**Surgeon's console for a laparoscopic robot**

**Who needs it, and why**
- Hospitals that run the robot, one console for each.
- Surgeons of different build sit at it for hours. They look into a stereo viewer, rest their forearms, guide two seven-axis master arms with pinch grips, and press six pedals and a side kick switch.
- Theatre staff wheel it between rooms and park it by foot.

**Volume and price**
- 60 a year. A premium product: precision and safety come before cost, but tooling must suit the volume.

**Fit to the surgeon**
- Eye height from 1,150 to 1,400 mm and armrest top from 680 to 840 mm, set independently.
- Line of sight adjustable by 15°; pedals by 175 mm fore and aft.
- Any height change, end to end, within 20 s.
- Each hand works in a 150 mm cube. Each arm carries 5 N of resting hand.

**Loads**
- 500 N lean on the armrest and 100 N of head on the viewer, also while they are being raised.
- 800 N when somebody stands on the pedal platform.
- 1,350 N on a pedal (IEC 60601-1); 200 N on the kick switch.

**Size and mass**
- At most 1,100 mm wide, 1,650 mm high when lowered, and 270 kg.

**Safety and surroundings**
- Operating theatre; wiped daily with disinfectant.
- A stop button removes motor power, while position sensing stays alive.
- The arms follow only while a face is in the viewer. A failed sensor or lead must never count as a face or a pressed pedal.

**Connections**
- 230 V mains by an IEC 60320 C14 inlet, 600 W.
- DIN 42801 equipotential stud.
- Fibre, video and network to the robot.

## Design

**What the loads do to a machine on wheels**

The surgeon leans on a pad far in front of any post. With the pad 640 mm ahead of the lift screw, 500 N makes 320 N m. Somebody who stands on the front edge of the extended pedal tray is 204 mm ahead of the front wheels when these are swivelled inward: 800 N × 0.204 m = 163 N m. A console of about 240 kg weighs 2,350 N, so its centre of mass must lie at least 70 mm behind those wheels. Even the hood's centre hangs 78 mm behind them, the column 548, so that is easily kept. A low, heavy base helps too: a 25 mm steel plate with welded leg ribs, on four casters rated at 150 kg each.

**Eyes and elbows need separate lifts**

The eye-to-armrest distance varies from 1,150 − 840 = 310 mm to 1,400 − 680 = 720 mm. One shared lift would fix it, so it loses. Telescopic posts would give two lifts, but their overlap shrinks as they rise, and play shows at the eyepieces.

I choose one fixed column with the viewer's rails on its front and the armrest's on its back. Two 45 × 45 × 8 mm steel tubes are welded to a foot, and the rail seats are milled after welding. The lean's 320 N m stresses them to under 20 MPa, so stiffness governs. Each carriage has four guide blocks, 96 mm apart in height: 320 / 0.096 / 2 gives 1.7 kN a block.

The armrest lift carries about 50 kg and the lean, roughly 990 N, against 1,200 N continuous and 2,000 N peak. A Tr20x4 screw at 300 rpm gives 20 mm/s. At 30% efficiency, 1,200 N needs 2.5 N m, or 80 W at the screw, from a 150 W gearmotor. The screw locks itself, and the motor has a brake as well.

**Two pictures for eyes 56 mm apart**

Two 10-inch displays cannot stand side by side behind lenses 56 mm apart. Each lies face down in a wing of the hood, and two mirrors fold its light: 46 + 97 + 165 = 308 mm from the lens. An f 400 lens puts the image at about 1.34 m.

The hood tilts on one 12 mm pin in two bronze bushes. An 800 N self-locking actuator on a lever of at least 150 mm gives 120 N m. Hood and optics, taken as 32 kg hung 200 mm ahead of the pivot, need 63 N m, and a 100 N head adds 26. That makes 89 N m, just under the 90 that the drive gives continuously, so the hood's true mass and centre must still be worked out; at rest the screw holds it without the motor.

**Light arms that hang from the shoulder**

An elbow motor is the obvious arrangement. But 490 g at the end of a 245 mm upper link adds 0.9 N m at 50° of swing, two fifths of the shoulder's continuous torque. Both motors therefore stay at the shoulder, and a crank and a thin rod drive the 365 mm forearm.

Gearheads lose too: half a degree of play is 3.4 mm at the hand. Instead, four 0.3 mm tungsten ropes run from a 6 mm capstan to an 82 mm drum, 13:1. A 0.18 N m motor then gives 2.2 N m continuous after losses, and 7.3 N m peak. The peak pulls 178 N at the drum. With 100 N of preload the slack side keeps 11 N, and the tight side sees 189 N of the ropes' 600.

- **J1, yaw:** it carries no weight. Its 2.2 N m pushes sideways with 4 N at the full 0.55 m.
- **J2, shoulder:** at 50° a 100 N spring reel returns 2.9 N m of the arm's weight, and the hand asks 5 N × 0.188 m = 0.9 N m.
- **J3, elbow:** the hand needs 5 N × 0.385 m = 1.9 N m. A spiral spring carries most of the arm's own weight, which leaves an estimated 2.1 N m for the motor in all.
- **J4 to J7, wrist:** coreless gearmotors of 10 to 16 mm drive bevel pairs inside milled links. The hand sits 21 mm from the wrist centre and asks 0.1 N m of J5's 0.37.

J1 turns in two 30 mm bearings, J2 and the crank in 15 mm ones. The elbow's two stand 29 mm apart, because sideways force on a long forearm becomes a couple there.

**An armrest that goes round the arms**

The masters need the middle, so the pad's load goes round them: an extruded bar, two side arms, two milled struts and a steel cross beam lead it to the rear carriage. The 890 mm bar sees 31 MPa under 500 N at its middle. The masters ride on the same carriage and keep their height over the forearm.

**Feet on a hung platform**

Skids would carry a standing person easily, but would drag on the floor and over cables. The 5 mm tray hangs from two inverted rails instead. A 15 mm rib leads 800 N at the front edge to the guides; the front blocks take 800 × 457 / 80 / 2 = 2.3 kN each. At the rib's weakest section 259 N m gives 138 MPa of S235's 235, without counting the tray. At a corner, one block takes 4.2 kN, and one side of the rib with half the tray about 104 MPa.

A pressed pedal lands on two ribs beside its switch: 1,350 N over 312 mm² is 4.3 MPa. The rear pedals stand on heels with two M6 bolts each, and steel nut plates spread the bolts' pull of 730 N over the nylon.

**Processes for sixty a year**

Injection tools would never pay. Most large covers are formed from 3 mm ABS, with draft and with seams placed so that they leave the tool. Small complex covers, pedals and mounts are printed in PA12. Links, carriages and motor brackets are milled aluminium. Flat steel is laser-cut, and bent where needed. Only the column's casing and the armrest bar, which have constant sections, get extrusion dies. The pad is integral-skin foam, whose closed skin bears wiping.

**Power that can vanish without losing position**

A 24 V, 1,000 W medical supply feeds separate logic, control and drive rails. The stop button opens two relays in the drive rail; encoders and controllers stay alive. Pedals report by current, so an open or shorted lead reads as a fault. Each head sensor must see its own pulsed echo.

An energy chain for each carriage climbs the column, walled off from the screws. The wrist loom passes through the hollow J1 shaft, the links and the hollow wrist shafts; a slip ring serves the grip.

**Assembly and service**

Casters, column and tray go onto the base frame first, then covers and electronics, the viewer, and last the yoke, masters and armrest. Forearm, gimbal and grip come off as one spare by a plug, the elbow pin and one rod screw. With its end caps off, the rear cover slides up the column and lays open the supply and boards.

**Check against the brief**

- Width: met, 962 mm. Lowered height: met, about 1,480 mm. Mass: met by estimate, about 240 kg.
- Eye height: missed by 1 mm at the top when the sight is level. The limit switches cut the drives 7 mm before the stops, which leaves 1,149 to 1,399 mm at every tilt. The viewer lift's two switches must move to 4 mm before its stops, for 1,146 to 1,402 mm. That isn't in the model yet, and whether the lift halts within 4 mm from 20 mm/s is to be tested. Armrest: met, 665 to 851 mm between its switches. Sight: met, 20°, from level downward. Pedals: met, 200 mm.
- Height change: met, 350 / 20 = 17.5 s for the longer lift, even from stop to stop. Full travel of both, one after the other, takes 27.5 s, a miss if the 20 s cover both: the buyer must be asked, or both lifts run together.
- Hand cube: met; its corners need about −7° to 36° at J2, −21° to 8° at J3 and 12° at J1.
- 5 N hand: missed at J7 when the hand hangs on one finger loop. Other joints: to be tested, once the arm's own weight on J2 and J5 is worked out; J3's estimated 2.1 N m leaves little under 2.2.
- 500 N lean: met at lift, column and bar; struts, cross beam and bolts are to be worked out for a lean at the pad's end. 100 N head: met at the lift, where hood and head take 414 N of 1,200; at the tilt, to be worked out with the hood's true mass and centre. 800 N standing: met by calculation. 1,350 N pedal and 200 N kick: to be tested on printed parts.
- 600 W: missed if both masters peak, 2 × 15 A × 24 V = 720 W; their boards need a common current limit, not in the model yet. The supply could deliver more, so the lifts run one at a time.
- Parking by foot: provided for, to be tested; a tread on each side locks two casters through a hexagon rod. Wheeling: provided for by swivel casters; push force to be tested.
- C14 inlet, equipotential stud and data sockets: met. Stop and sensor faults: provided for, to be tested.
- Disinfectant: to be tested. The arms' joints have plain gaps of 1 mm or more, not seals, which must be added if liquid gets in.
- Price: not costed.

Some weak spots stay open. The arms have no brakes and rely on their springs when power goes; if an arm then drifts, J2 and J3 need brakes. J7 holds 0.02 N m, so a hand hanging on one finger loop (5 N × 24.5 mm = 0.12 N m) turns the grip. This can't stay: before the master arms are released, J7 needs a gearmotor that holds more than 0.12 N m continuously, and the gimbal longer links to house it. The elbow spring must be matched to the extra weight of both, since J3 has only 0.1 N m to spare. None of these three changes is in the model yet: it still has the weak J7 gearmotor, the shorter gimbal links and the elbow spring for the lighter arm. A 100 N shove at the wrist loads J5's closely spaced bearings with about 1.4 kN, over their static rating of about 1 kN, so J5 needs a tail bearing like J4's. The eyepieces stay 56 mm apart for everyone; surgeons' eyes differ, so the spacing must become adjustable. Neither is drawn yet.

design.py (build123d, millimetres) builds the pieces and their assembly, and ends with product, the parts list, where each made piece names the folder of its shop programs. Its other words: bodies: what moves as one, the first standing still; joins: how the copies of a body hold; joints: a tree, each at 0 in the pose drawn; stops: copies that meet at the end of a range; loops: pins that close a linkage; couples: gears, screws, belts and cables; springs: their two ends; cables: drawn only; order: each copy with the way it comes from, and how far; show: about six seconds of the product at work; carries: the load of its use; yearly: how many are made in a year; spec: the ratings, loads, sizes and flows of such a product; drives: what moves each axis; tools: tool points with their payload. Part 1 of 6:

FILE: design.py
"""Surgeon's console of a laparoscopic robot: wheeled base with pedal tray, column with two lifts, tilting stereo viewer, armrest and two seven-axis master arms."""

import math
from contextlib import contextmanager
from functools import cache

from build123d import *


# Corners are (u, v) or (u, v, radius); across x they are (y, z), across y (x, z), across z (x, y). A half outline is mirrored about u = 0.


def both(half):
    return half + [(-c[0], *c[1:]) for c in half[::-1] if c[0]]


def grid(us, vs):
    return [(u, v) for u in us for v in vs]


def four(du, dv, u=0, v=0):
    return grid((u - du, u + du), (v - dv, v + dv))


def shifted(points, du, dv):
    return [(u + du, v + dv) for u, v in points]


def polar(radius, *angles, u=0, v=0):
    return [(u + radius * math.cos(math.radians(a)), v + radius * math.sin(math.radians(a))) for a in angles]


SIDES = {"left": -1, "right": 1}
CLEARANCE = {2: 2.4, 2.5: 2.9, 3: 3.4, 4: 4.5, 5: 5.5, 6: 6.6, 8: 9, 10: 11}
COUNTERBORE = {2: 4.3, 3: 6.5, 4: 7.5, 5: 9.5, 6: 11, 8: 14, 10: 18}
CAP_HEAD = {2: 3.8, 3: 5.5, 4: 7, 5: 8.5, 6: 10, 8: 13, 10: 16}
PITCH = {2: 0.4, 2.5: 0.45, 3: 0.5, 4: 0.7, 5: 0.8, 6: 1, 8: 1.25, 10: 1.5}
BEARINGS = {"684": (4, 5.6, 9, 4), "686": (6, 8.2, 13, 5), "688": (8, 10.6, 16, 5), "6700": (10, 11.6, 15, 3), "6801": (12, 14.8, 21, 5), "6802": (15, 17.9, 24, 5), "6902": (15, 19.2, 28, 7), "6001": (12, 17.1, 28, 8), "6006": (30, 38, 55, 13)}  # bore, inner ring, outside, width
PLAY, BOND, GLUE, SEAM = 0.02, 0.03, 0.05, 1  # BOND: round a bearing that is set in retaining compound
DOWEL_FLOAT = 0.3  # the second of two dowels stands in a slot, free by so much either way along their line

# Base
FRAME_Z, FRAME_TOP, FRAME_FRONT = 105, 130, -85
FRAME = both([(350, 88, 30), (412, 35, 30), (412, -440), (397, -628, 28), (256, -628, 42), (250, FRAME_FRONT, 20)])
LEG_RIB_X, LEG_RIB_T, LEG_RIB, FRAME_WAYS = 258, 20, [(-575, 0), (70, 0), (70, 52), (-520, 52), (-575, 30)], [(-332, -150), (150, -55)]
CASTER_X, CASTER_YS, CASTER_BOLTS, WHEEL_D, TRAIL = 352, (-568, -16), (24, 24), 75, 20
SEAT_DEPTH, SEAT_WIDTH, SEAT_RUN = 3, (-10, 12), 10  # a rail's milled seat, whose inner edge is its datum
SHELL = both([(431, 104, 66), (431, -440, 400), (412, -642, 42), (241, -642, 56), (238, -540, 900), (238, -182, 70)])
SHELL_Z, SHELL_TOP, SHELL_WALL, SHELL_DRAFT, SHELL_BEVEL, SHELL_EDGE = 65, 213, 3, 1.5, (22, 13), 8
SLOPE_Y, SLOPE, DECK_T, DECK_INSET, DECK_BEND = -300, 3.5, 2, 19, 300
SHELL_WELL = (-348, 348, -122, 72, 12)  # opening under the rear housing
TRAY_GATE = (250, -262, 160)  # half width, front and top of the opening for the tray
SKIRT_Z, SKIRT_TOP, SKIRT_T, SKIRT_GAP, SKIRT_END = 40, 74, 3, 0.08, -440
SKIRT_BRACKETS, SKIRT_SCREW, SKIRT_FOOT_Z = [(303, SHELL[3][1], 90), (SHELL[0][0], -325, 180), (SHELL[0][0], -130, 180), (150, SHELL[0][1], 270)], 30, 91  # x, y and the way inward
LEG_BLOCK_Y, LEG_BLOCK_SCREW = -495, 33
LEG_PANEL = (-523, -300, 86, 140)
CHASSIS_POSTS, LEG_POSTS = grid((-372, 372), (-112, 22)), [(-325, -280), (325, -280)]
KICK_SCREWS = [(-180, 117), (180, 117)]
TREAD_Y, TREAD_HALF, TREAD_X, TREAD_Z = -383, 53, 312, 148
TREAD_PIVOT, TREAD_PIN, TREAD_SWING, TREAD_FORK = (400, 193), (369, 175), 30, (15, 30)
TREAD_LUG, TREAD_LUG_H = (326, 340), 40  # where its two lugs stand on the frame when it is trodden down
BRAKE_Z, BRAKE_HEX, TREAD_SCREWS = 146, 11, (-22, 22)

# Rear housing
HOUSING = [(-144, SHELL_TOP), (-129, 394, 45), (86, 394, 11), (86, SHELL_TOP)]
HOUSING_HALF, HOUSING_LEAN, HOUSING_T, CAP_DEPTH, HOUSING_CREASE, COVE = 404, 3, 2, 19, (250, 10), 5  # HOUSING_CREASE: where the front begins to lean back, and its radius
VENT_AT, VENT, FAN_HOLES, FAN_X = (-38, 305), (80, 82), 25, 404
FAN_BOSS, FAN_PILOT = 12.5, 10  # the pilot holes end 1.5 under the vent's face
CHASSIS_HALF, CHASSIS_T, CHASSIS_FRONT, CHASSIS_TOP = 385, 2, -132, 360
COVER_SCREWS, CAP_SCREW_X, CAP_SCREW_ZS = grid((-340, -110, 110, 340), (345,)), 393, (250, 330)
SUPPLY_AT, COMPUTER_AT, BOX_HOLES, BOX_FLANGE = (-250, -75), (250, -75), (92.5, 35), 2
INLET_AT, PORTS_AT, EARTH_AT, COVER_EARTH, FRAME_EARTH, TOOTHED_T = (-250, 305), (250, 305), (-195, 305), (-195, 371), (-135, 30), {4: 0.5, 6: 0.7}
BOARD, BOARD_HOLES, BOARD_T, BOARD_LIFT = (170, 80), four(80, 35), 1.6, 8
SAFETY_BOARD_SIZE, SAFETY_HOLES = (240, 90), grid((-115, 0, 115), (-40, 40))
POSTURE_BOARD_AT, SAFETY_BOARD_AT = (-240, 28), (240, 28)
CHANNEL_XS, MOTOR_PLUG_Y, SENSOR_PLUG_Y, SUPPLY_PLUG, BUS_PLUG = (-54, -20, 14, 48), -31, 33, (76, 0), (-78, 10)  # on an axis board
SAFETY_PLUGS = {"supply": (-107, -14), "posture": (-88, 38), "left master": (-64, 38), "right master": (-40, 38), "armrest": (-16, 37), "viewer": (14, 37), "fans": (32, 38), "stop": (50, 38), "keys": (88, 38), "computer": (-64, -36), "base bus": (-40, -38), "armrest bus": (-18, -38), "pedals": (40, -38), "head": (96, -38), "limits": (76, -38)}

# Column
COLUMN_X, COLUMN_Y, CASING_Z, CASING_WALL, STRIP_HALF, STRIP_T = 72.5, 65, 300, 2.5, 48, 3
FOOT_T, FOOT_BOLTS, TUBE_X, TUBE, SPINE_TOP = 15, grid((-92, 92), (-62, 0, 62)), 43, 40, 1452  # TUBE: over the milled seats
TUBE_STOCK, TUBE_WALL, TUBE_CORNER, TUBE_INNER = 45, 8, 10, 21.5
TUBE_OUTER, HEAD_FLOAT, SLOT_GAP, SHUTTER_T = TUBE_INNER + TUBE_STOCK, 3, 28, 0.8  # SLOT_GAP: left for a finger at each end of a slot
FOOT_TOP, WEB_HALF, BLOCK_Y = FRAME_TOP + FOOT_T, TUBE_X - TUBE / 2, COLUMN_Y - STRIP_T - 0.5
SCREW_Y, MOTOR_PLATE_Z, THRUST_Z, BLOCK_H, BLOCK_BOLTS = 28, 326, 390, 30, (7, 23)  # the motors end 41 above the foot: they pass its welds, and can be dropped out of their couplings
SPINDLE_NUT, SPINDLE_NUT_TOP = (12, 17, 22, 9), THRUST_Z + BLOCK_H - 2 * BEARINGS["6001"][3]  # KMK 1: thread, face, outside, width
HEAD_Z, MOTOR_PLATE_H, CASING_SCREW_ZS = SPINE_TOP - BLOCK_H, 12, (312, 1400)
MOTOR_BOLT_Z, SCREW_END = MOTOR_PLATE_Z + MOTOR_PLATE_H / 2, MOTOR_PLATE_Z + 38
STRIP_SCREW_ZS = (MOTOR_BOLT_Z, HEAD_Z + BLOCK_H / 2)
STRIP_SCREWS, CAP_SCREWS, LIFT_MOTOR_SCREWS = (-12, 12), [(0, -52), (0, 52)], polar(16, 45, 135, 225, 315)
RAIL_PITCH, RAIL_END, LONG_RAIL, SHORT_RAIL, RAIL_BLOCK, BLOCK_HOLES = 60, 30, 540, 420, (44, 77, 30), (16, 18)  # 20 mm profile rail
BLOCK_THREAD = 6  # HGH20CA: M5 x 6
VIEWER_Z, ARMREST_Z, VIEWER_RANGE, ARMREST_RANGE, BLOCK_SPAN, LIFT_LEAD = 1032, 965, (-50, 300), (-150, 50), 48, 4
VIEWER_RAIL_Z, ARMREST_RAIL_Z = 882, 705
CARRIAGE_Y, CARRIAGE_T, RIB_X, RIB_Y, RIB_ZS, NUT_HOLES = TUBE / 2 + RAIL_BLOCK[2], 10, TUBE_X, 68, (-20, 24, 68), (12, 14)
LOOM_X, LOOM_Z, LOOM_D, NUT_HALF, BUFFER_D, COUPLING_SCREWS = 40, -38, 12.5, 20, 10, grid((9,), (6, 30))
LIFTS = {-1: (VIEWER_Z, VIEWER_RANGE), 1: (ARMREST_Z, ARMREST_RANGE)}  # by the side of the column that carries them
STOP_PAD_T, STOP_BOLT_Y, LIMIT_D, LIMIT_Y, LIMIT_LEAD, LIMIT_WAY_Z = 6, 6, 6.5, 11, 7, 265  # LIMIT_LEAD: a switch opens that far ahead of its stop
LIFT_ENDS = [(side, way, z + end + way * NUT_HALF) for side, (z, span) in LIFTS.items() for end, way in zip(span, (-1, 1))]  # where the nuts meet their pads
LIMITS = [(side * LIMIT_Y, z - way * LIMIT_LEAD) for side, way, z in LIFT_ENDS]
# Energy chains, as the rear one stands; the front one is turned half round
CHAIN, CHAIN_INSIDE, CHAIN_R, CHAIN_END, CHAIN_X, CHAIN_Y, CHAIN_TOPS = (23, 17), (18, 11), 38, 25, 19, 50, {-1: 812, 1: 643}  # sections: high, wide; CHAIN_X: the fixed leg
TROUGH_HALF, TROUGH_FLANGE, TROUGH_Y, TROUGH_T, TROUGH_Z, TROUGH_SCREW_X, RISER_AT = 46, 60, 41, 1.5, THRUST_Z + BLOCK_H + 5, 52.5, (58, 35)
HANGER_ZS, HANGER_SCREWS, CHAIN_LUG = (-128, -87.5), grid((-10, 10), (-66,)), (11.5, 3)
RIB_SCREWS = grid((-RIB_X, RIB_X), RIB_ZS)
RIB_TIP, RIB_PLAY = RIB_Y + 4, 0.1  # the ribs are keyed into the piece that they carry

# Viewer; the hood's sizes stand in its own frame
HOOD_AT, HOOD_TILT, TILT_RANGE = (0, -400, 1250), 15, (-5, 15)
HOOD_HALF, HOOD_EDGE, HOOD_WALL, HOOD_DRAFT = 420, 18, 3, 0.25
HOOD_MIDDLE = [(-55, -250, 20), (208, -93, 110), (200, 174, 110), (-332, 190, 78), (-345, -55, 250), (-100, -250, 20)]
HOOD_END = [(-50, -250, 20), (129, -40, 55), (123, 129, 105), (-299, 139, 52), (-303, -4, 195), (-88, -250, 20)]
HOOD_FLANK = [(178, -201, 160), (434, -14, 165), (424, 300)]
HOOD_KEEL, BROW_SEAM, LID_HALF = -210, (78, 38), 408
SEAM_RISE, LID_MIDDLE = 32, -90  # behind its middle the lid's seam lies higher, so that the lid leaves its tool
FACE = [(123, -260), (123, -150), (121, -110), (114, -27), (110, 22), (103, 75), (87, 102), (62, 122), (32, 132), (0, 135)]
FACE_BACK, NECK = -57, (64, -82)
LINER_ROWS = [(-232, -65, 94, -100, 116), (-195, -70, 88, -150, 116), (-155, -84, 76, -216, 116), (-105, -88, 64, -266, 113), (-50, -94, 58, -310, 109), (0, -116, 52, -330, 105), (50, -165, 48, -336, 100), (90, -228, 42, -338, 87), (115, -285, 30, -340, 63), (131, -342, 12, -354, 24)]  # z, y and half width at the back, then at the mouth
EYE_X, EYE_Y, EYE_Z, BROW_Y, BROW_Z, SPEAKER_AT, SENSOR_AT = 28, -96, -109, -100, -47, (-179, -122), (-198, -96)
CARRIER_YS, EYE_RING = (-82, -78), 5.5
CARRIER_RIM_Y = BROW_Y - 13  # the rim behind the liner ends blunt
SPEAKER_HOLES = [(SPEAKER_AT[0] + 5 * i, SPEAKER_AT[1] + 5 * j) for i in range(-2, 3) for j in range(-3, 4) if i * i + j * j < 11]
GRILLE_HOLES = [(2.5 + 5 * i + 2.5 * (j % 2), -175 - 4 * j + i * i / 9) for i in range(10) for j in range(3)]
SPEAKER_X, SENSOR_X, MICROPHONE_AT, MICROPHONE_Y, NOSE_ROOM = 117, 111, (0, -186), -66, [(-106, -94, 3), (-140, -87, 8), (-170, -89, 15), (-204, -94, 22)]  # z, y, radius
# Each line of sight is turned outward by a roof mirror and upward by a wing mirror to its display: 308 from the lens, seen at 1,340, 37 by 23 degrees
SHELF_Z, SHELF_T, SIGHT_Y, WING_X, SCREEN_Z, VESA, MIRROR_T = -64, 5, -42, 125, 56, 37.5, 3
MIRROR_TAPE = (50, 50, 0.8)  # a foam pad behind the middle of each mirror lets the nylon grow without bending the glass
ROOF_SCREWS, WING_SCREWS, BRIDGE_X, BRIDGE_HALF, BRIDGE_FOOT, BRIDGE_T = grid((-22, 22), (-14,)), grid((181,), (-50, 50)), 207, 58, 28, 3
LINER_SCREWS, HOOD_BLOCK_YS, HOOD_BLOCK_XS, HOOD_BLOCK_T, LAP, LAP_T = [(-48, -66), (48, -66)], (-120, 30), (250, 315), 20, 10, 4.5
HOOD_SCREWS = grid([side * x for side in SIDES.values() for x in HOOD_BLOCK_XS], HOOD_BLOCK_YS)
LID_SCREWS, TILT_ARM_X, TILT_ARM_T, TILT_ARM_YS = [(-85, 95), (85, 95)], 43, 12, (50, 95, 140)
PIVOT, TAIL, ACTUATOR_FOOT, CHEEK_X, CHEEK_T, TILT_SPACER, PIVOT_BORE = (140, -22), (288, 40), (-112, 975), 50, 10, 26.5, 12.08
PIN_END_PLAY = 1.2  # between head and clip, for the rolled plates and their coats
CHEEK_SCREWS, TILT_BASE_Y, NOSE_SCREWS = grid((-77,), (965, 1025, 1075, 1150)), -86, [(-25, -77), (25, -77)]
NOSE_Y, NOSE_Z, NOSE_SEAM, NOSE_TOP, TILT_BASE_Z = -155, 936, 1190, 1290, (950, 1175)

# Yoke and armrest
YOKE_Z, YOKE_T, YOKE_REAR, MASTER_X, MASTER_Y, SHOULDER_Z = 1062, 20, 120, 207, 6, 940
YOKE_TOP, YOKE_BOLTS, YOKE_COVER_SCREWS = YOKE_Z + YOKE_T, grid((-38, 38), (80, 108)), (135, 190)
YOKE_COVER_X, YOKE_COVER_Z, YOKE_COVER_TOP, YOKE_COVER_WALL, YOKE_NOTCH = (92, 351), 988, 1206, 3, (70, 1043)
YOKE_COVER_ENDS = {"front": (-124, 347.5, 23, 34), "rear": (124.5, 305, 13, 13)}  # y and outer x of the end, inner and outer corner
YOKE_COVER_DRAFT, YOKE_COVER_EDGES = 1.5, (21, 12)
YOKE_PAD, YOKE_SEAT = (YOKE_COVER_ENDS["rear"][0] - depth for depth in (YOKE_COVER_WALL, 0.5))
YOKE_BLOCK, YOKE_BLOCK_SCREWS = (20, 40), grid((MASTER_X - 72, MASTER_X + 72), (-94,))  # YOKE_BLOCK: wide, and long and high
YAW_MOTOR_Y, YAW_MOTOR_SEAT, HOUSING_BOLTS, DRIVE_BOARD_AT, BOARD_POST = -74, 6, polar(43, 45, 135, 225, 315), (210, 45), 35
STRUT_Y, STRUT_BOLT_XS, BEAM_Z, BEAM_H = 88, (228, 270), 885, 35
BEAM_DEPTH, BEAM_END_BOLTS, BEAM_MIDDLE_BOLTS = 40, (283, 327), (-25, 25)
ARM_X, ARM_T, ARM_Z, ARM_TOP, ARM_COVER_T, LIGHT_Z, LIGHT_YS, LAMP_Y = 445, 25, 764, 852, 11, 804, (-470, -28), -495
ARM_WALL, ARM_FLOOR, ARM_FACET, BEAM_Y, BRIDGE_SCREWS = 8, 7, 9, YOKE_REAR + 1, grid((-39, 39), (967,))
STRUT = [(215, YOKE_Z), (215, 935, 40), (360, ARM_Z, 40), (ARM_X, ARM_Z), (ARM_X, ARM_TOP), (399, ARM_TOP, 45), (283, 998, 40), (283, YOKE_Z)]
STRUT_LID = [(224, 1033, 16), (224, 939, 38), (364, 773, 33), (424, 773, 16), (424, 844, 16), (395, 844, 22), (274, 995, 32), (274, 1033, 16)]
STRUT_WAY, STRUT_WAY_WIDTH, STRUT_WAY_Y = [(249, 1022), (249, 954), (305, 885), (378, 808), (412, 808)], 14, 98  # the cable's channel
ARM = [(-662, ARM_Z, 17), (YOKE_REAR, ARM_Z, 17), (YOKE_REAR, ARM_TOP, 17), (-622, ARM_TOP, 40), (-662, 792, 30)]
PAD_Y, PAD_Z, PAD, PAD_HALF, BAR, BAR_Z, SCREEN = -612, 786, (96, 43), 325, (64, 22), 779, (140, 66, 9)
STRUT_MID = (STRUT_Y + YOKE_REAR) / 2
ARM_BOLTS, ARM_DOWELS, BAR_BOLTS = grid((STRUT_MID,), (793, 823)), grid((STRUT_MID,), (778, 838)), grid((PAD_Y - 21, PAD_Y + 21), (BAR_Z,))
COVER_BLOCK = 15
BLEND_R = 30
SCREEN_SCREWS = four(50, 21)
COVER_BLOCKS = grid((ARM_X + ARM_T - COVER_BLOCK / 2,), (-540, -245, 50))
POSTURE_KEYS, POD_BUTTONS, POD_FLOOR = [(-393, -630), (-393, -612), (-393, -594), (-358, -594)], (366, 402), 803
POD_ROOM = 25  # half the width of the room for the switches, over the bar

# Master arm; the shoulder's sizes stand about the J2 axis
UPPER_ARM, FOREARM, CRANK, WRIST_RISE = 245, 365, 100, 108
LINK_X, HUB_R, ELBOW_R, FORK_X, FORK_DEPTH, LINK_LID_SCREWS = 17, 22.5, 19, 11, 36, [(0, -33), (-13, -143), (13, -143), (-9, -203)]
CRANK_X, ROD_X, ROD_T, DRUM_D, DRUM_W, CAPSTAN_D, WIRE_D, DRUM_SCREWS = (-70, -36), -35, 10, 82, 18, 6, 0.3, polar(17.5, 30, 150, 270)
DRUM_GAP, SHOULDER_CHEEK_T, PLATE_Z, PLATE_T, MOTOR_Y, MOTOR_Z, BRACKET_T, BRACKET_HALF = 7, 8, 87, 10, 21.5, 66, 6, 19
CHEEK_FACES = (CRANK_X[0] - DRUM_W - DRUM_GAP, LINK_X + DRUM_W + DRUM_GAP)
MOTOR_FACES, ARM_MOTOR_SCREWS, YAW_SCREWS = (CRANK_X[0] + 4, LINK_X - 4), polar(12.5, 90, 210, 330), polar(20, 105, 180, 255, 330)
CHEEK_SCREW_YS, BRACKET_SCREW_YS, SHROUD_SCREWS = (-6.5, 6.5), (-13, 13), grid((-50, 36), (-34, 34))
J1_RANGES, J2_RANGE, J3_RANGE, ELBOW_RANGE = {"left": (-27, 60), "right": (-45, 45)}, (-20, 50), (-42, 28), (-65, 35)
ELBOW_STOP_R, ELBOW_STOP_ANGLE, ELBOW_STOP_DEPTH, SPRING_CASE_D, SPRING_ARBOR_D, HUB_FLAT = 18, 255, 4, 81, 49, 20.5
STOP_R, STOP_ANGLE, ANCHOR_ANGLE, YAW_ANCHOR_ANGLE = 32.5, -30, 51, 65  # on a drum, from below
FLAT_R, ANCHOR, ANCHOR_YS, ANCHOR_LUG, ANCHOR_SCREW_Y, ANCHOR_TRAVEL, WIRE_BAND = 31, (7, 11), (-4.5, 13.5), (-11.5, -6.5), 3, 4, 7.6  # ANCHOR: high, wide; it is drawn in the middle of its travel
LUG_SEAT, ANCHOR_SEAT, SEAT_D, ROPE_ZS, ROPE_SLIT, SLIT_SAW, BALL_D, ROPE_TURNS, ROPE_STRETCH = (38.9, ANCHOR_LUG[1]), (36.5, 10), 1.6, (-3, -1.6, 1.6, 3), 0.5, 12, 1.2, 3, 1  # where the ropes' balls sit
GUIDE_X, GUIDE_EYE, GUIDE_FOOT, ELBOW_PIN, ELBOW_WASHER = (20.5, 22), (16, 0.5), 6, 15, (6.4, 18, 1.6)
ENCODER_RING, ENCODER_STEP, READHEAD, READHEAD_R, READHEAD_PEGS = (46, 56, 3), (50, 1.5), (14, 7, 5.5), 32, (-4.5, 4.5)  # ENCODER_STEP: its diameter, and the gap behind the ring
DRUM_TURN, YAW_STOP_R, GUARD_Z, GUARD_SCREWS, SLOT_PLAY = J2_RANGE[1] + J3_RANGE[0], 62, 103, grid((-27, 27), (YAW_MOTOR_Y + 6,)), 0.2
STOP_PIN = [(v, -u) for u, v in polar(STOP_R, STOP_ANGLE)][0]
REEL_Z, REEL_SCREWS = -87, [(0, -72), (0, -92)]
CORD_X, CORD_ANCHOR = CHEEK_FACES[0] - SHOULDER_CHEEK_T - 2.5, (0, 66)
SHROUD_X, SHROUD_Y, SHROUD_Z, SHROUD_WALL = (-115, 69), 45, -54, 2.5
CAPSTAN_ZS, CAPSTAN_SCREW_Z, MOTOR_SHAFT, SHAFT_FLAT = (2.3, 10.5, 12, 21, 25), 8.8, 6, 0.5  # from the motor's face: hub, floor of the bore, ends of the barrel, tip
CAPSTAN_SCREWS, CAPSTAN_SEAT = grid((-14.5, 14.5), (5.5,)), 15 + BOND
POST_D, CORD_POST, ROD_PIN_SEAT, CLUTCH_WAY_Z = 6, 4, 5, 18

# Wrist; each link stands about the joint that it houses: z along the axis from its output face, x along its motor
CASE_R, CASE_DEPTH, LID_T, GEAR_FLOOR, GEAR_Z, MOTOR_NOSE, SHAFT_SEAT, HUB_SCREWS = 18, 28, 2, -11, -19, 12.5, 6, [(0, -13.7), (0, 13.7)]
BEVEL_M, BEVEL_TEETH, BEVEL_FACE, WRIST_SEAT, FOOT_SCREWS = 0.5, (16, 32), 2.5, 21 + BOND, [(15, -5), (15, 5)]
CHAMBER_Z, FLANGE_Z, FLANGE_T, NOSE_THREAD, SHAFT_END, SHAFT_BORE, GEAR_BORE, HUB_SCREW_Z, HUB_FLATS = -10.5, -8, 5, (6, 0.5), -19.5, 5, 8, 4, (-45, 45)
TAIL_Z, CAP_DOWELS, CAP_DOWEL_DEPTH, CAP_WAY, CAP_H = -33, grid((7,), (-13.7, 13.7)), 4, (11.5, 5), 20  # J4's tail bearing in the forearm's cap, and the loom's way round it
MOTOR_FACE, LOOM_PLUG = MOTOR_NOSE + FLANGE_T, (292, 4.3, -20)
WRIST_SWINGS, GROOVE_R, GROOVE_DEPTH, PEG_SEAT, HUB_SEAT = {"J4": 135, "J5": 120, "J6": 45, "J7": 240}, 14, 2, 5.2, 10
GROOVES = {"J4": 180, "J5": 180, "J6": 180}  # where the stop pin stands in its groove
POST_X, YAW_DROP, ROLL_Y, POST_NECK, PITCH_NECK, POST_CROWN = 76, 52, 45, 5, 3, 12
FOREARM_HALF, POST_HALF, PITCH_HALF, YAW_HALF = 10, 15, 11, 12
ROD_PIN = ROD_PIN_SEAT - FOREARM_HALF - ROD_X
WIRE_WAYS = ((WRIST_RISE - 11, 7), (POST_X - 12, 5.5), (YAW_DROP - 8, 5.5))  # place and diameter of the cable ways in platform, pitch and yaw link
FOREARM_SCREWS, POST_SCREWS, PITCH_SCREWS = [(x, -3) for x in (96, 180, FOREARM - CRANK, 342)], [(86, -11.5), (86, 11.5)], [(69, 0)]
LEVER_PIVOT, LEVER_OPEN, LEVER_SPRING_Z, LOOP_AT, LOOP_D = (4, 43), 15, 27, (24.5, 24), 26  # in the grip, from the roll housing's face
LEVER_TOOTH, TOOTH_R, LEVER_SEAT, PINCH_SPRING = (0, 42.5), 1.2, 8.6, (0.45, 6.5)  # PINCH_SPRING: wire, outside
WRIST_MOTORS = {"Long wrist motor": (16, 68), "Short wrist motor": (16, 43), "Roll motor": (10, 28)}  # diameter, length with gearhead and encoder

# Pedal tray
TRAY_Z, TRAY_T, TRAY_HALF, TRAY_FRONT, TRAY_REAR, TRAY_TRAVEL, TRAY_LEAD = 63, 5, 220, -552, -143, 200, 3
TRAY_TOP, TRAY_BACK, TRAY_BEND = TRAY_Z + TRAY_T, TRAY_REAR - TRAY_T, 6
TRAY_LIP, TRAY_CREASE, TRAY_BACK_TOP = (-487, 4), (106, 15), 131  # where the front falls away and the back wall leans back, and by how many degrees
TRAY_RAIL_X, TRAY_RAIL_Y, TRAY_BLOCK_YS, TRAY_SCREW_X, TRAY_SCREW_Z, TRAY_MOTOR_Y = 268, -45, (-175, -95), -309, 78, -445
TRAY_RAIL_Z, TRAY_RIB_T, TRAY_RIB_XS, TRAY_RIB_YS, TRAY_NUT_Y, RISER_END = FRAME_Z + SEAT_DEPTH, 15, (188, 224), (-478, -456), TRAY_BLOCK_YS[0], 28
TRAY_BUFFERS = grid((-TRAY_RAIL_X - 17, TRAY_RAIL_X + 17), [y + way * (RAIL_BLOCK[1] + BUFFER_D) / 2 for y, way in ((TRAY_BLOCK_YS[1], 1), (TRAY_BLOCK_YS[0] - TRAY_TRAVEL, -1))])
PEDAL_XS, LOW_PEDAL_Y, HIGH_PEDAL_Y, PEDAL_RISE = (-147, 54, 154), -269, -189, 49  # their pivots
LOW_PEDALS, HIGH_PEDALS = grid(PEDAL_XS, (LOW_PEDAL_Y,)), grid(PEDAL_XS, (HIGH_PEDAL_Y,))
PEDAL_HALF, PEDAL_AXIS, PEDAL_CAP_Y, PEDAL_SPRING_Y, PEDAL_SWITCH_Y, PEDAL_SWING, PEDAL_SCREWS = 38, 13, -57, -66, -46, 4, [(-20, -25), (20, -25)]
PEDAL_RIB_X, PEDAL_RIB_YS, PEDAL_RIB_GAP, PEDAL_UNDER = (12, 18), (-70, -44), 0.2, 20  # PEDAL_RIB_GAP: under the pressed pedal
STAND_TOE, STAND_HEEL, STAND_BOLTS = -14, (18, 69), grid((-20, 20), (26,))  # STAND_HEEL: its front and top
NUT_SEAT, NUT_PLATES, NUT_PLATE_T = 22, {5: (20, 10), 6: (20, 16)}, 5  # NUT_PLATES: long and wide, by their thread
WALL_T, WALL_END, WALL_BOLT_YS, CORNER_SCREW_YS, FLOOR_SENSORS = 14, -242, (-460, -412, -358, -280), (-228, -176), grid(PEDAL_XS[1:], (-388,))
FLOOR_SENSOR, SENSOR_PLAY = (19, 28), 0.3  # half sizes; the play all round it takes up the laser's scatter and the coat
PADDLE_Y, PADDLE_HALF, PADDLE_AXIS, PADDLE_SWING = -355, 85, (WALL_T / 2 - TRAY_HALF, 144), 3.4
PADDLE_X, PADDLE_Z, PADDLE_SPRING, PADDLE_SWITCH = (-202, -195), (77, 156), (PADDLE_Y - 25, 102), (PADDLE_Y + 20, 102)
BRACKET_XS, BRACKET_YS, BRACKET_Z, BRACKET_LEG_X, FOOT_SENSOR_XS, FOOT_SENSOR_AT = (42, 200), (-190, -182), 147, sum(PEDAL_XS[1:]) / 2, (69, 165), (-200, 185)
BRACKET_BOLTS, BRACKET_WAY = grid((BRACKET_LEG_X,), (-172, -160)), (BRACKET_LEG_X, -184)

CUT, KEEP = Mode.SUBTRACT, Mode.INTERSECT
X, Y, Z = Vector(1, 0, 0), Vector(0, 1, 0), Vector(0, 0, 1)
ACROSS = {"x": (Plane.YZ, 1), "y": (Plane.XZ, -1), "z": (Plane.XY, 1)}


# Sketches and features
def outline(corners, inset=0):
    with BuildSketch() as s:
        turning = sum(a[0] * b[1] - b[0] * a[1] for a, b in zip(corners, corners[1:] + corners[:1]))
        Polygon(*[c[:2] for c in corners[:: 1 if turning > 0 else -1]], align=None)
        for u, v, *radius in corners:
            if radius:
                fillet(s.vertices().sort_by_distance((u, v, 0))[0], radius[0])
        if inset:
            offset(amount=-inset)
    return s.sketch


def pane(u0, u1, v0, v1, radius=0):
    return outline([(u, v, radius) if radius else (u, v) for u, v in ((u0, v0), (u1, v0), (u1, v1), (u0, v1))])


def discs(points, d):
    with BuildSketch() as s:
        with Locations(*points):
            Circle(d / 2)
    return s.sketch


def taper(a, ra, b, rb):
    """Two eyes and the tangents between them."""
    lean, way = math.degrees(math.acos((ra - rb) / math.dist(a, b))), math.degrees(math.atan2(b[1] - a[1], b[0] - a[0]))
    (p, q), (r, s) = polar(ra, way + lean, way - lean, u=a[0], v=a[1]), polar(rb, way + lean, way - lean, u=b[0], v=b[1])
    with BuildSketch() as sketch:
        with BuildLine():
            ThreePointArc(p, polar(ra, way + 180, u=a[0], v=a[1])[0], q)
            Line(q, s)
            ThreePointArc(s, polar(rb, way, u=b[0], v=b[1])[0], r)
            Line(r, p)
        make_face()
    return sketch.sketch


def keyhole(radius, half, length, blend=6):
    """A hub about the origin with an arm along +u."""
    with BuildSketch() as s:
        Circle(radius)
        Rectangle(length, 2 * half, align=(Align.MIN, Align.CENTER))
        fillet([v for v in s.vertices() if abs(abs(v.Y) - half) < 0.01 and v.X < radius], blend)
    return s.sketch


def stop_slot(radius, start, end, pin):
    """The arc in which a stop pin runs; it meets the ends at those angles."""
    short = math.degrees(SLOT_PLAY / radius)
    with BuildSketch() as s:
        SlotArc(Edge.make_three_point_arc(*polar(radius, start + short, (start + end) / 2, end - short)), pin + 2 * SLOT_PLAY)
    return s.sketch


def dowel_slot(point, d):
    """Takes the second of two dowels that stand in a line along v."""
    with BuildSketch() as s:
        with Locations(point):
            SlotCenterToCenter(2 * DOWEL_FLOAT, d + PLAY, rotation=90)
    return s.sketch


def across(axis, sketch, at):
    plane, sign = ACROSS[axis[-1]]
    return plane.offset(sign * at) * sketch


def prism(axis, sketch, a, b, mode=Mode.ADD):
    return extrude(across(axis, sketch, a), abs(b - a), dir={"x": X, "y": Y, "z": Z}[axis[-1]] * (b - a), mode=mode)


def block(x0, x1, y0, y1, z0, z1, radius=0, mode=Mode.ADD):
    return prism("z", pane(x0, x1, y0, y1, radius), z0, z1, mode)


def pins(axis, points, d, a, b):
    return prism(axis, discs(points, d), a, b)


def holes(axis, points, d, a, b):
    return prism(axis, discs(points, d), a, b, CUT)


def along(axis, points, at):
    """Places at the points, with their z along the axis ("+x" to "-z")."""
    turn = {"+x": (0, 90, 0), "-x": (0, -90, 0), "+y": (-90, 0, 0), "-y": (90, 0, 0), "+z": (0, 0, 0), "-z": (180, 0, 0)}[axis]
    return [Location({"x": (at, u, v), "y": (u, at, v), "z": (u, v, at)}[axis[-1]], turn) for u, v in points]


def drilled(axis, point, d, a, b):
    """A blind hole from a to b that ends in the drill's point."""
    holes(axis, [point], d, a, b)
    with Locations(*along(axis, [point], b)):
        Cone(d / 2, 0, 0.3 * d, align=(Align.CENTER, Align.CENTER, Align.MIN), mode=CUT)


def counterbored(axis, points, m, face, seat, end):
    holes(axis, points, COUNTERBORE[m], face, seat)
    holes(axis, points, CLEARANCE[m], seat, end)


def countersunk(axis, points, m, face, depth):
    with Locations(*along(axis, points, face)):
        CounterSinkHole(CLEARANCE[m] / 2, 1.12 * m, depth, 90)


def lathe(*profile, mode=Mode.ADD):
    """A profile of (diameter, z), turned about z."""
    return revolve(Plane.XZ * outline([(d / 2, *rest) for d, *rest in profile]), Axis.Z, mode=mode)


def rim(part, axis, at):
    """The outer edges of the flat faces at that height."""
    return [e for f in part.faces().filter_by(axis) if abs(f.center().dot(axis.direction) - at) < 0.01 for e in f.outer_wire().edges()]


def handed(part):
    with BuildPart() as p:
        add(mirror(part, Plane.YZ, mode=Mode.PRIVATE))
    return p.part


def ring(bore, d, length):
    with BuildPart() as p:
        pins("z", [(0, 0)], d, 0, length)
        holes("z", [(0, 0)], bore, 0, length)
    return p.part


O = [(0, 0)]
FORE_AFT = [(x, y) for x in (-CASTER_X, CASTER_X) for y in CASTER_YS]
CASTER_SCREWS = [p for x, y in FORE_AFT for p in four(*CASTER_BOLTS, x, y)]
TRAY_MOTOR_SCREWS = [(TRAY_SCREW_X + dx, TRAY_MOTOR_Y + 7) for dx in (-14, 14)]


def rail_holes(length):
    return range(RAIL_END, length, RAIL_PITCH)


def rail_seat(side, centre, start, end):
    return pane(*sorted(side * (centre + u) for u in SEAT_WIDTH), start - SEAT_RUN, end + SEAT_RUN, 8)


def skirt_brackets(side):
    inside = Pos(0.25 - SKIRT_GAP, 0)
    return [Pos(side * x, y) * Rot(0, 0, 90 + side * (way - 90)) * inside for x, y, way in SKIRT_BRACKETS]


def skirt_screws(side):
    return [tuple((spot * Pos(SKIRT_SCREW, 0)).position)[:2] for spot in skirt_brackets(side)]


TRAY_SEATS = [rail_seat(side, TRAY_RAIL_X, TRAY_RAIL_Y - SHORT_RAIL, TRAY_RAIL_Y) for side in SIDES.values()]
LEG_BLOCK_SCREWS = grid((-CASTER_X - LEG_BLOCK_SCREW, CASTER_X + LEG_BLOCK_SCREW), (LEG_BLOCK_Y,))


def deck_z(y):
    return SHELL_TOP - max(SLOPE_Y - y, 0) * math.tan(math.radians(SLOPE))


# Base
def make_base_frame():
    with BuildPart() as p:
        prism("z", outline(FRAME), FRAME_Z, FRAME_TOP)
        holes("z", FORE_AFT, 34, FRAME_Z, FRAME_TOP)
        holes("z", CASTER_SCREWS, CLEARANCE[8], FRAME_Z, FRAME_TOP)
        holes("z", FOOT_BOLTS, 10, FRAME_Z, FRAME_TOP)
        holes("z", CHASSIS_POSTS + TRAY_BUFFERS, 5, FRAME_Z, FRAME_TOP)
        holes("z", LEG_POSTS, CLEARANCE[5], FRAME_Z, FRAME_TOP)
        holes("z", [(s * TRAY_RAIL_X, TRAY_RAIL_Y - d) for s in (-1, 1) for d in rail_holes(SHORT_RAIL)], 5, FRAME_Z, FRAME_TOP)
        holes("z", [(s * TREAD_PIVOT[0], TREAD_Y + d) for s in (-1, 1) for d in TREAD_SCREWS] + TRAY_MOTOR_SCREWS, CLEARANCE[6], FRAME_Z, FRAME_TOP)
        holes("z", FRAME_WAYS, 26, FRAME_Z, FRAME_TOP)
        holes("z", skirt_screws(-1) + skirt_screws(1), 6, FRAME_Z, FRAME_TOP)
        holes("z", LEG_BLOCK_SCREWS, CLEARANCE[4], FRAME_Z, FRAME_TOP)
        for seat in TRAY_SEATS:  # milled after welding
            prism("z", seat, FRAME_Z, TRAY_RAIL_Z, CUT)
        holes("z", [FRAME_EARTH], 4, FRAME_TOP - 12, FRAME_TOP)
        holes("y", KICK_SCREWS, 4, FRAME_FRONT, FRAME_FRONT + 14)
    return p.part


def shell_body(wall):
    with BuildPart() as p:
        extrude(across("z", outline(SHELL, wall), SHELL_Z - 10), 170, taper=SHELL_DRAFT)
        prism("x", outline([(-700, deck_z(-700) - wall), (SLOPE_Y, SHELL_TOP - wall, DECK_BEND - wall), (150, SHELL_TOP - wall), (150, 300), (-700, 300)]), -500, 500, CUT)
        top = lambda: [f for f in p.faces() if f.normal_at().Z > 0.9]
        walls = lambda: [f for f in p.faces() if 0 < f.normal_at().Z < 0.1]
        border = lambda faces: [e for f in faces for e in f.edges() if sum(e in g.edges() for g in faces) == 1 and e.center().Z > SHELL_Z]
        chamfer(border(top()), *(size * (1 - wall / 30) for size in SHELL_BEVEL))
        fillet(border(top()) + border(walls()), SHELL_EDGE - wall)
    return p.part


def make_leg_rib():
    with BuildPart() as p:
        prism("z", outline(LEG_RIB), 0, LEG_RIB_T)
    return p.part


def make_leg_panel():
    """Guards the leg's inner wall beside the tray."""
    with BuildPart() as p:
        block(*LEG_PANEL, 0, 1.5, 3)
    return p.part


def tread_opening(side):
    return pane(*sorted((side * (TREAD_X - 2), side * 470)), TREAD_Y - TREAD_HALF - 2, TREAD_Y + TREAD_HALF + 2, 20)


def make_base_shell():
    with BuildPart() as p:
        add(shell_body(0))
        add(shell_body(SHELL_WALL), mode=CUT)
        split(bisect_by=Plane.XY.offset(SHELL_Z))
        prism("z", pane(*SHELL_WELL), 200, 230, CUT)
        block(-TRAY_GATE[0], TRAY_GATE[0], TRAY_GATE[1], -150, 0, TRAY_GATE[2], mode=CUT)
        for side in SIDES.values():
            prism("z", tread_opening(side), TREAD_Z - 2, 230, CUT)
        holes("z", CHASSIS_POSTS, CLEARANCE[5], 200, 230)
        countersunk("+z", LEG_POSTS, 5, SHELL_TOP, 10)
    return p.part


def deck_plan():
    with BuildSketch() as s:
        add(outline(SHELL, DECK_INSET))
        add(pane(-500, 500, HOUSING[0][0] - 0.5, 200), mode=CUT)
        for side in SIDES.values():
            add(tread_opening(side), mode=CUT)
        add(pane(-500, 500, -700, 0), mode=KEEP)
    return s.sketch


def make_deck():
    with BuildPart() as p:
        prism("z", deck_plan(), 150, 250)
        ridge = lambda lift: [(-700, deck_z(-700) + lift), (SLOPE_Y, SHELL_TOP + lift, DECK_BEND + lift), (0, SHELL_TOP + lift)]
        prism("x", outline(ridge(0) + ridge(DECK_T)[::-1]), -500, 500, KEEP)
    return p.part


def make_skirt():
    """One side's bumper; upside down it is the other's."""
    with BuildPart() as p:
        half = (SKIRT_TOP - SKIRT_Z) / 2
        prism("z", outline(SHELL, -SKIRT_T - SKIRT_GAP + 0.25), -half, half)
        prism("z", outline(SHELL, -SKIRT_GAP + 0.25), -half, half, CUT)
        prism("z", outline([(0.5, 200), (0.5, 0), (300, 0), (300, SKIRT_END), (0.5, SKIRT_END), (0.5, -700), (500, -700), (500, 200)]), -half, half, KEEP)
    return p.part


def make_skirt_bracket():
    """Welded inside the bumper and screwed under the frame, so that a knock passes the shell by."""
    low, step, reach = SKIRT_Z + 4, SHELL_Z - 3, SKIRT_SCREW + 12
    with BuildPart() as p:
        prism("y", outline([(0, low), (18, low), (18, SKIRT_FOOT_Z, 4), (reach, SKIRT_FOOT_Z), (reach, FRAME_Z), (6, FRAME_Z), (6, step, 2), (0, step)]), -10, 10)
        holes("z", [(SKIRT_SCREW, 0)], CLEARANCE[6], SKIRT_FOOT_Z, FRAME_Z)
    return p.part


def make_leg_block():
    """Bonded under a leg's nose; it straddles the brake rod and stands on the frame."""
    top = lambda y: (y, deck_z(LEG_BLOCK_Y + y) - SHELL_WALL - GLUE)
    with BuildPart() as p:
        prism("x", outline([(-20, FRAME_TOP), (20, FRAME_TOP), top(20), top(-20)]), -45, 45)
        prism("y", pane(-21, 21, FRAME_TOP - 20, FRAME_TOP + 52, 15), -20, 20, CUT)
        holes("z", grid((-LEG_BLOCK_SCREW, LEG_BLOCK_SCREW), (0,)), 3.3, FRAME_TOP, FRAME_TOP + 18)
    return p.part


def make_kick_panel():
    with BuildPart() as p:
        prism("y", pane(-226, 226, 85, 205, 4), FRAME_FRONT - 3, FRAME_FRONT)
        holes("y", KICK_SCREWS, CLEARANCE[4], FRAME_FRONT - 3, FRAME_FRONT)
    return p.part


def make_right_tread():
    """Trodden on its grooves it locks the casters of its side, and its flap swings out; the flap, pushed back, frees them. Two cams of 4 N m take 140 N on the inner groove and 200 N on the flap; the rest of the foot's weight stands on two lugs."""
    top, (x0, z0), (inner, outer) = deck_z(TREAD_Y) + DECK_T, TREAD_PIVOT, TREAD_FORK
    with BuildPart() as p:
        prism("y", outline([(TREAD_X, top + 9), (408, top + 9), (428, top - 24, 8), (428, TREAD_Z), (423, TREAD_Z), (423, top - 25), (412, top - 10), (TREAD_X, top - 10)]), -TREAD_HALF, TREAD_HALF)
        prism("z", pane(TREAD_X, 470, -TREAD_HALF, TREAD_HALF, 18), 100, 250, KEEP)
        lug = Pos(x0, z0) * Rot(0, 0, -TREAD_SWING) * Pos(-x0, -z0) * pane(*TREAD_LUG, FRAME_TOP, FRAME_TOP + TREAD_LUG_H)
        for side in SIDES.values():
            prism("y", lug, side * (outer + 0.5), side * (outer + 10))
        slope = Pos(0, 0, top) * Rot(SLOPE, 0, 0)
        extrude(slope * pane(300, 450, -80, 80), 30, mode=CUT)
        for x in (336, 358, 380):
            extrude(slope * taper((x, -34), 5, (x, 34), 5), -3, mode=CUT)
        for side in SIDES.values():
            prism("y", outline([(x0 - 45, top - 9), (x0 - 8, z0 - 10, 10), (x0 + 10, z0 - 10, 10), (x0 + 12.5, top - 9)]), side * (outer + 0.5), side * (outer + 10))
            prism("y", outline([(x0 - 70, top - 9), (TREAD_PIN[0] - 5, TREAD_PIN[1] - 9, 8), (x0 + 10, z0 - 10, 10), (x0 + 12.5, top - 9)]), side * 4.5, side * (inner - 0.7))
            prism("y", pane(x0 - 12, x0 + 11, 150, z0 + 9.5, 4), side * (inner - 0.7), side * (outer + 0.5), CUT)
        holes("y", [TREAD_PIVOT, TREAD_PIN], 6 + GLUE, -TREAD_HALF, TREAD_HALF)
    return p.part


def make_left_tread():
    return handed(make_right_tread())


def make_tread_post():
    rise, (inner, outer) = TREAD_PIVOT[1] - FRAME_TOP, TREAD_FORK
    with BuildPart() as p:
        block(-6, 6, -outer, outer, 0, rise + 6)
        prism("x", pane(-inner, inner, 10, rise + 20, 4), -6, 6, CUT)
        holes("y", [(0, rise)], 6.05, -outer, outer)
        holes("z", grid((0,), TREAD_SCREWS), 6, 0, 18)
    return p.part


def hexagon(flats):
    return outline(polar(flats / math.sqrt(3), *range(30, 390, 60)))

def make_brake_lever():
    """The tread's pin turns it by 32 degrees, 2 of which take up the play, and comes no nearer to the rod than 31."""
    with BuildPart() as p:
        prism("z", taper((0, 0), 12, (31, 0), 10), -4, 4)
        prism("z", hexagon(BRAKE_HEX + 0.06), -4, 4, CUT)
        prism("z", taper((30, 0), 3.15, (50, 0), 3.15), -4, 4, CUT)
        with Locations(Rot(0, 0, -60) * Pos(-13, 0) * Rot(0, -90, 0)):
            Hole(2, 10)
    return p.part


def make_brake_rod():
    with BuildPart() as p:
        prism("z", hexagon(BRAKE_HEX), CASTER_YS[0] - 22, CASTER_YS[1] + 22)
    return p.part


def make_caster():
    """Plate and stem of a central-locking caster."""
    with BuildPart() as p:
        block(-33, 33, -33, 33, FRAME_Z - 12, FRAME_Z, 8)
        pins("z", O, 56, 84, FRAME_Z - 12)
        pins("z", O, 32, FRAME_Z, BRAKE_Z + 13)
        holes("z", O, 20.1, 84, FRAME_Z - 6)
        holes("y", [(0, BRAKE_Z)], 18.1, -20, 20)
        holes("z", four(*CASTER_BOLTS), 8, FRAME_Z - 12, FRAME_Z)
    return p.part


def make_caster_cam():
    """Turned by 30 degrees it locks swivel and wheel, and rests in a detent."""
    with BuildPart() as p:
        pins("z", O, 18, -13, 13)
        prism("z", hexagon(BRAKE_HEX + 0.06), -13, 13, CUT)
    return p.part


def make_caster_fork():
    """Fork and cable guard; the wheel trails the stem."""
    with BuildPart() as p:
        block(-34, 34, -TRAIL - 30, 30 - TRAIL, 79, 82)
        pins("z", O, 56, 79, 83.9)
        pins("z", O, 20, 83.9, FRAME_Z - 6.1)
        for x in (-34, 27):
            prism("x", Pos(-TRAIL, 0) * outline(both([(22, 26), (22, 12), (16, 12), (16, 2), (30, 2), (30, 79)])), x, x + 7)
        pins("x", [(-TRAIL, WHEEL_D / 2)], 10, -27, 27)
    return p.part


def make_caster_wheel():
    with BuildPart() as p:
        lathe((10.1, -26.5), (WHEEL_D, -26.5, 6), (WHEEL_D, 26.5, 6), (10.1, 26.5))
    return p.part


# Rear housing
def housing_end(z):
    return HOUSING_HALF - (z - SHELL_TOP) * math.tan(math.radians(HOUSING_LEAN))


def housing_section(inset):
    (front, foot), rear = HOUSING[0], HOUSING[3][0]
    return outline([(front, foot - 50), (front, *HOUSING_CREASE), *HOUSING[1:3], (rear, foot - 50)], inset)


def cove_section():
    y, z = HOUSING[0][0] - 0.3, SHELL_TOP + DECK_T
    return outline([(y - COVE - 1, z), (y, z), (y, z + COVE + 1), (y - 0.6, z + COVE + 1), (y - 0.6, z + 0.6, COVE), (y - COVE - 1, z + 0.6)])


def make_deck_cove():
    """Blends the deck into the housing's front."""
    with BuildPart() as p:
        prism("x", cove_section(), -HOUSING_HALF, HOUSING_HALF)
    return p.part


def make_housing_cover():
    """With the end caps off it slides up the column, which lays open supply, computer and boards."""
    rear = HOUSING[3][0]
    with BuildPart() as p:
        prism("x", housing_section(0), -450, 450)
        prism("x", housing_section(HOUSING_T), -450, 450, CUT)
        prism("y", outline(both([(housing_end(SHELL_TOP + 0.3), SHELL_TOP + 0.3), (housing_end(400), 400)])), -200, 200, KEEP)
        block(-COLUMN_X - 1, COLUMN_X + 1, -RIB_Y - 1, RIB_Y + 1, 380, 400, 8, CUT)
        for x in (-RIB_X, RIB_X):  # under the collar: ways past the carriages' ribs
            block(x - 5.5, x + 5.5, -RIB_TIP - 0.4, RIB_TIP + 0.4, 380, 400, 1, CUT)
        holes("y", COVER_SCREWS + grid((-CAP_SCREW_X, CAP_SCREW_X), CAP_SCREW_ZS) + [COVER_EARTH], CLEARANCE[4], rear - 5, rear)
        prism("y", pane(INLET_AT[0] - 35, EARTH_AT[0] + 18, SHELL_TOP - 10, INLET_AT[1] + 25, 6), rear - 5, rear, CUT)
        prism("y", pane(PORTS_AT[0] - 55, PORTS_AT[0] + 55, SHELL_TOP - 10, PORTS_AT[1] + 25, 6), rear - 5, rear, CUT)
    return p.part


def make_right_end_cap():
    lean = Pos(HOUSING_HALF + 0.3, 0, SHELL_TOP) * Rot(0, -HOUSING_LEAN, 0) * Pos(0, 0, -SHELL_TOP)
    (y0, z0), (y1, z1, _), (y2, _, _) = HOUSING[:3]
    y, z = VENT_AT
    vent = lambda i: pane(y - VENT[0] / 2 - i, y + VENT[0] / 2 + i, z - VENT[1] / 2 - i, z + VENT[1] / 2 + i, 12 + i)
    mesh = [(y + 6 * i + 3 * (j % 2) - 1.5, z + 5.5 * j) for i in range(-5, 6) for j in range(-6, 7)]
    bosses = four(FAN_HOLES, FAN_HOLES, y, z)
    with BuildPart() as p:
        for wall, mode in ((0, Mode.ADD), (3, CUT)):
            rows = ((-wall, 0, 0, 0, 1, 12), (5, 0, 0, 1, 1, 14), (9 - wall / 3, 2, 3, 7, 4, 18), (CAP_DEPTH - wall, 15, 24, 32, 22, 20))  # x; front, top, rear and foot drawn in; rear radius
            edge = lambda front, top, rear, foot, radius: [(y0 + front, z0 + foot, 9), (y0 + front, *HOUSING_CREASE), (y1 + front, z1 - top, 45 - top), (y2 - rear, z1 - top, radius), (y2 - rear, z0 + foot, 9)]
            loft([lean * across("x", outline(edge(*row), wall), x) for x, *row in rows], ruled=True, mode=mode)
        extrude(lean * across("x", vent(3), CAP_DEPTH - 4.5), 2)
        pins("x", bosses, 8, FAN_X, FAN_X + FAN_BOSS)
        extrude(lean * across("x", vent(0), CAP_DEPTH - 1.5), 2, mode=CUT)
        extrude(lean * across("x", discs([c for c in mesh if min(math.dist(c, b) for b in bosses) > 6], 3.4), CAP_DEPTH), -6, mode=CUT)
        holes("x", bosses, 2.8, FAN_X, FAN_X + FAN_PILOT)
        for z in CAP_SCREW_ZS:
            prism("y", pane(CAP_SCREW_X - 6, housing_end(z) + 5, z - 7, z + 7), y2 - 18, y2 - HOUSING_T - 0.2)
        holes("y", grid((CAP_SCREW_X,), CAP_SCREW_ZS), 3.3, y2 - 18, y2)
    return p.part


def make_left_end_cap():
    return handed(make_right_end_cap())


CHASSIS_Y, CHASSIS_FLOOR = HOUSING[3][0] - HOUSING_T, SHELL_TOP + CHASSIS_T
BOX_SCREWS = four(*BOX_HOLES, *SUPPLY_AT) + four(*BOX_HOLES, *COMPUTER_AT)
CHASSIS_STANDOFFS = shifted(BOARD_HOLES, *POSTURE_BOARD_AT) + shifted(SAFETY_HOLES, *SAFETY_BOARD_AT)


def make_chassis():
    with BuildPart() as p:
        inner = CHASSIS_Y - CHASSIS_T
        prism("x", outline([(CHASSIS_FRONT, SHELL_TOP), (CHASSIS_Y, SHELL_TOP, 2 * CHASSIS_T), (CHASSIS_Y, CHASSIS_TOP), (inner, CHASSIS_TOP), (inner, CHASSIS_FLOOR, CHASSIS_T), (CHASSIS_FRONT, CHASSIS_FLOOR)]), -CHASSIS_HALF, CHASSIS_HALF)
        block(-90, 90, -RIB_TIP - 1, RIB_TIP + 1, SHELL_TOP, CHASSIS_FLOOR, 8, CUT)
        holes("z", CHASSIS_POSTS, CLEARANCE[5], SHELL_TOP, CHASSIS_FLOOR)
        holes("z", BOX_SCREWS, 5.4, SHELL_TOP, CHASSIS_FLOOR)
        holes("z", CHASSIS_STANDOFFS, 4.2, SHELL_TOP, CHASSIS_FLOOR)
        holes("y", COVER_SCREWS, 5.4, inner, CHASSIS_Y)
        holes("y", [EARTH_AT], 6, inner, CHASSIS_Y)
        for (x, z), half in ((INLET_AT, 24), (PORTS_AT, 45)):  # IEC 60320 C14 inlet module, signal ports
            prism("y", pane(x - half, x + half, z - 14, z + 14, 1), inner, CHASSIS_Y, CUT)
    return p.part


def make_box(height):
    """Power supply or computer in its case."""
    with BuildPart() as p:
        block(-100, 100, -52, 52, 0, BOX_FLANGE, 3)
        block(-85, 85, -52, 52, 0, height, 3)
        holes("z", four(*BOX_HOLES), CLEARANCE[4], 0, BOX_FLANGE)
    return p.part


def make_panel_socket(half, depth, mouths):
    with BuildPart() as p:
        block(-half - 3, half + 3, -17, 17, 0, 2, 2)
        block(-half, half, -14, 14, -depth, 0, 1)
        for side in SIDES.values():
            prism("y", outline([(side * (half - 1), -CHASSIS_T), (side * (half + 0.5), -CHASSIS_T), (side * half, -7), (side * (half - 1), -7)]), -6, 6)
        for x0, x1, high in mouths:
            block(x0, x1, -high, high, -14, 2, 1.5, CUT)
    return p.part


def make_earth_stud():
    """Equipotential pin to DIN 42801."""
    with BuildPart() as p:
        lathe((0, -14), (6, -14), (6, 0), (13, 0), (13, 4), (6, 4), (6, 19), (0, 19))
    return p.part


def make_fan():
    with BuildPart() as p:
        block(-30, 30, -30, 30, 0, 10, 4)
        holes("z", O, 57, 0, 10)
        pins("z", O, 24, 0, 9)
        for tip in polar(29, *range(0, 360, 72)):
            prism("z", taper((0, 0), 2, tip, 1), 0, 2)
        holes("z", four(FAN_HOLES, FAN_HOLES), 4.3, 0, 10)
    return p.part


def make_board(size, screws):
    with BuildPart() as p:
        block(-size[0] / 2, size[0] / 2, -size[1] / 2, size[1] / 2, 0, BOARD_T)
        holes("z", screws, 3.2, 0, BOARD_T)
    return p.part


# Column
def make_spine_foot():
    with BuildPart() as p:
        block(-110, 110, -80, 80, 0, FOOT_T, 10)
        holes("z", FOOT_BOLTS, CLEARANCE[10], 0, FOOT_T)
    return p.part


MOTOR_BOLTS = grid((-7, 7), (MOTOR_BOLT_Z,))
BLOCK_SIDE_BOLTS = grid((0,), [z + d for z in (THRUST_Z, HEAD_Z) for d in BLOCK_BOLTS])


RAIL_SEATS = {-1: (VIEWER_RAIL_Z, LONG_RAIL), 1: (ARMREST_RAIL_Z, SHORT_RAIL)}
STOP_ZS = [sorted(z + way * (STOP_PAD_T + d) for d in (0, BLOCK_H)) for _, way, z in LIFT_ENDS]
STOP_BOLTS = [(side * STOP_BOLT_Y, low + d) for (side, *_), (low, _) in zip(LIFT_ENDS, STOP_ZS) for d in BLOCK_BOLTS]
BLOCK_SEATS = [(MOTOR_PLATE_Z, MOTOR_PLATE_Z + MOTOR_PLATE_H), (THRUST_Z, THRUST_Z + BLOCK_H), *sorted(STOP_ZS)[:-1], (max(STOP_ZS)[0], SPINE_TOP)]


def block_seat(side, low, high):
    return pane(*sorted(-side * (TUBE / 2 + u) for u in (0, 20)), low - 9, high + 9, 8)


def trough_screw_zs(side):
    low, high = TROUGH_Z + 20 + 5 * side, CHAIN_TOPS[side] - 45
    return low, (low + high) / 2, high


def spine_tube():
    """The seats of rails, motor plate, stops and bearing blocks are milled and drilled on the welded spine, and left bare."""
    half, inner, outer = TUBE_STOCK / 2, TUBE_INNER - TUBE_X, TUBE_OUTER - TUBE_X
    with BuildPart() as p:
        block(inner, outer, -half, half, FOOT_TOP, SPINE_TOP, TUBE_CORNER)
        block(inner + TUBE_WALL, outer - TUBE_WALL, TUBE_WALL - half, half - TUBE_WALL, FOOT_TOP, SPINE_TOP, TUBE_CORNER - TUBE_WALL, CUT)
        for side, (start, length) in RAIL_SEATS.items():
            prism("y", rail_seat(1, 0, start, start + length), side * TUBE / 2, side * half, CUT)
            holes("y", [(0, start + d) for d in rail_holes(length)], 5, 0, side * half)
            holes("y", grid((TROUGH_SCREW_X - TUBE_X,), trough_screw_zs(side)), 4, 0, side * half)
        for low, high in BLOCK_SEATS:
            prism("y", block_seat(1, low, high), -half, half, CUT)
        countersunk("+x", MOTOR_BOLTS + BLOCK_SIDE_BOLTS + STOP_BOLTS, 5, outer, TUBE_STOCK)
        holes("x", grid((0,), CASING_SCREW_ZS), 4, 0, outer)
    return p.part


def make_right_spine_tube():
    """The limit switches sit in its inner wall, and their leads run down inside it."""
    with BuildPart() as p:
        add(spine_tube())
        holes("x", LIMITS, LIMIT_D + GLUE, TUBE_INNER - TUBE_X, 0)
        holes("x", [(0, LIMIT_WAY_Z)], 7, 0, TUBE_OUTER - TUBE_X)
    return p.part


def make_left_spine_tube():
    return handed(spine_tube())


def screw_way():
    return taper((0, SCREW_Y), 11, (0, BLOCK_Y), 11)


def make_stop_block():
    """Bolted between the tubes at each end of a lift; it bears the drive's 2000 N and the weight"""
    with BuildPart() as p:
        prism("z", outline(both([(WEB_HALF, -4), (WEB_HALF, 18), (19.5, 22, 7), (19.5, 40)])), 0, BLOCK_H)
        prism("z", screw_way(), 0, BLOCK_H, CUT)
        for side in SIDES.values():
            holes("x", grid((STOP_BOLT_Y,), BLOCK_BOLTS), 5, side * (WEB_HALF - 16), side * WEB_HALF)
    return p.part


def make_stop_pad():
    """The nut's end face presses it, with 3.7 MPa at most"""
    with BuildPart() as p:
        block(-18, 18, 6, 40, 0, STOP_PAD_T, 2)
        prism("z", screw_way(), 0, STOP_PAD_T, CUT)
    return p.part
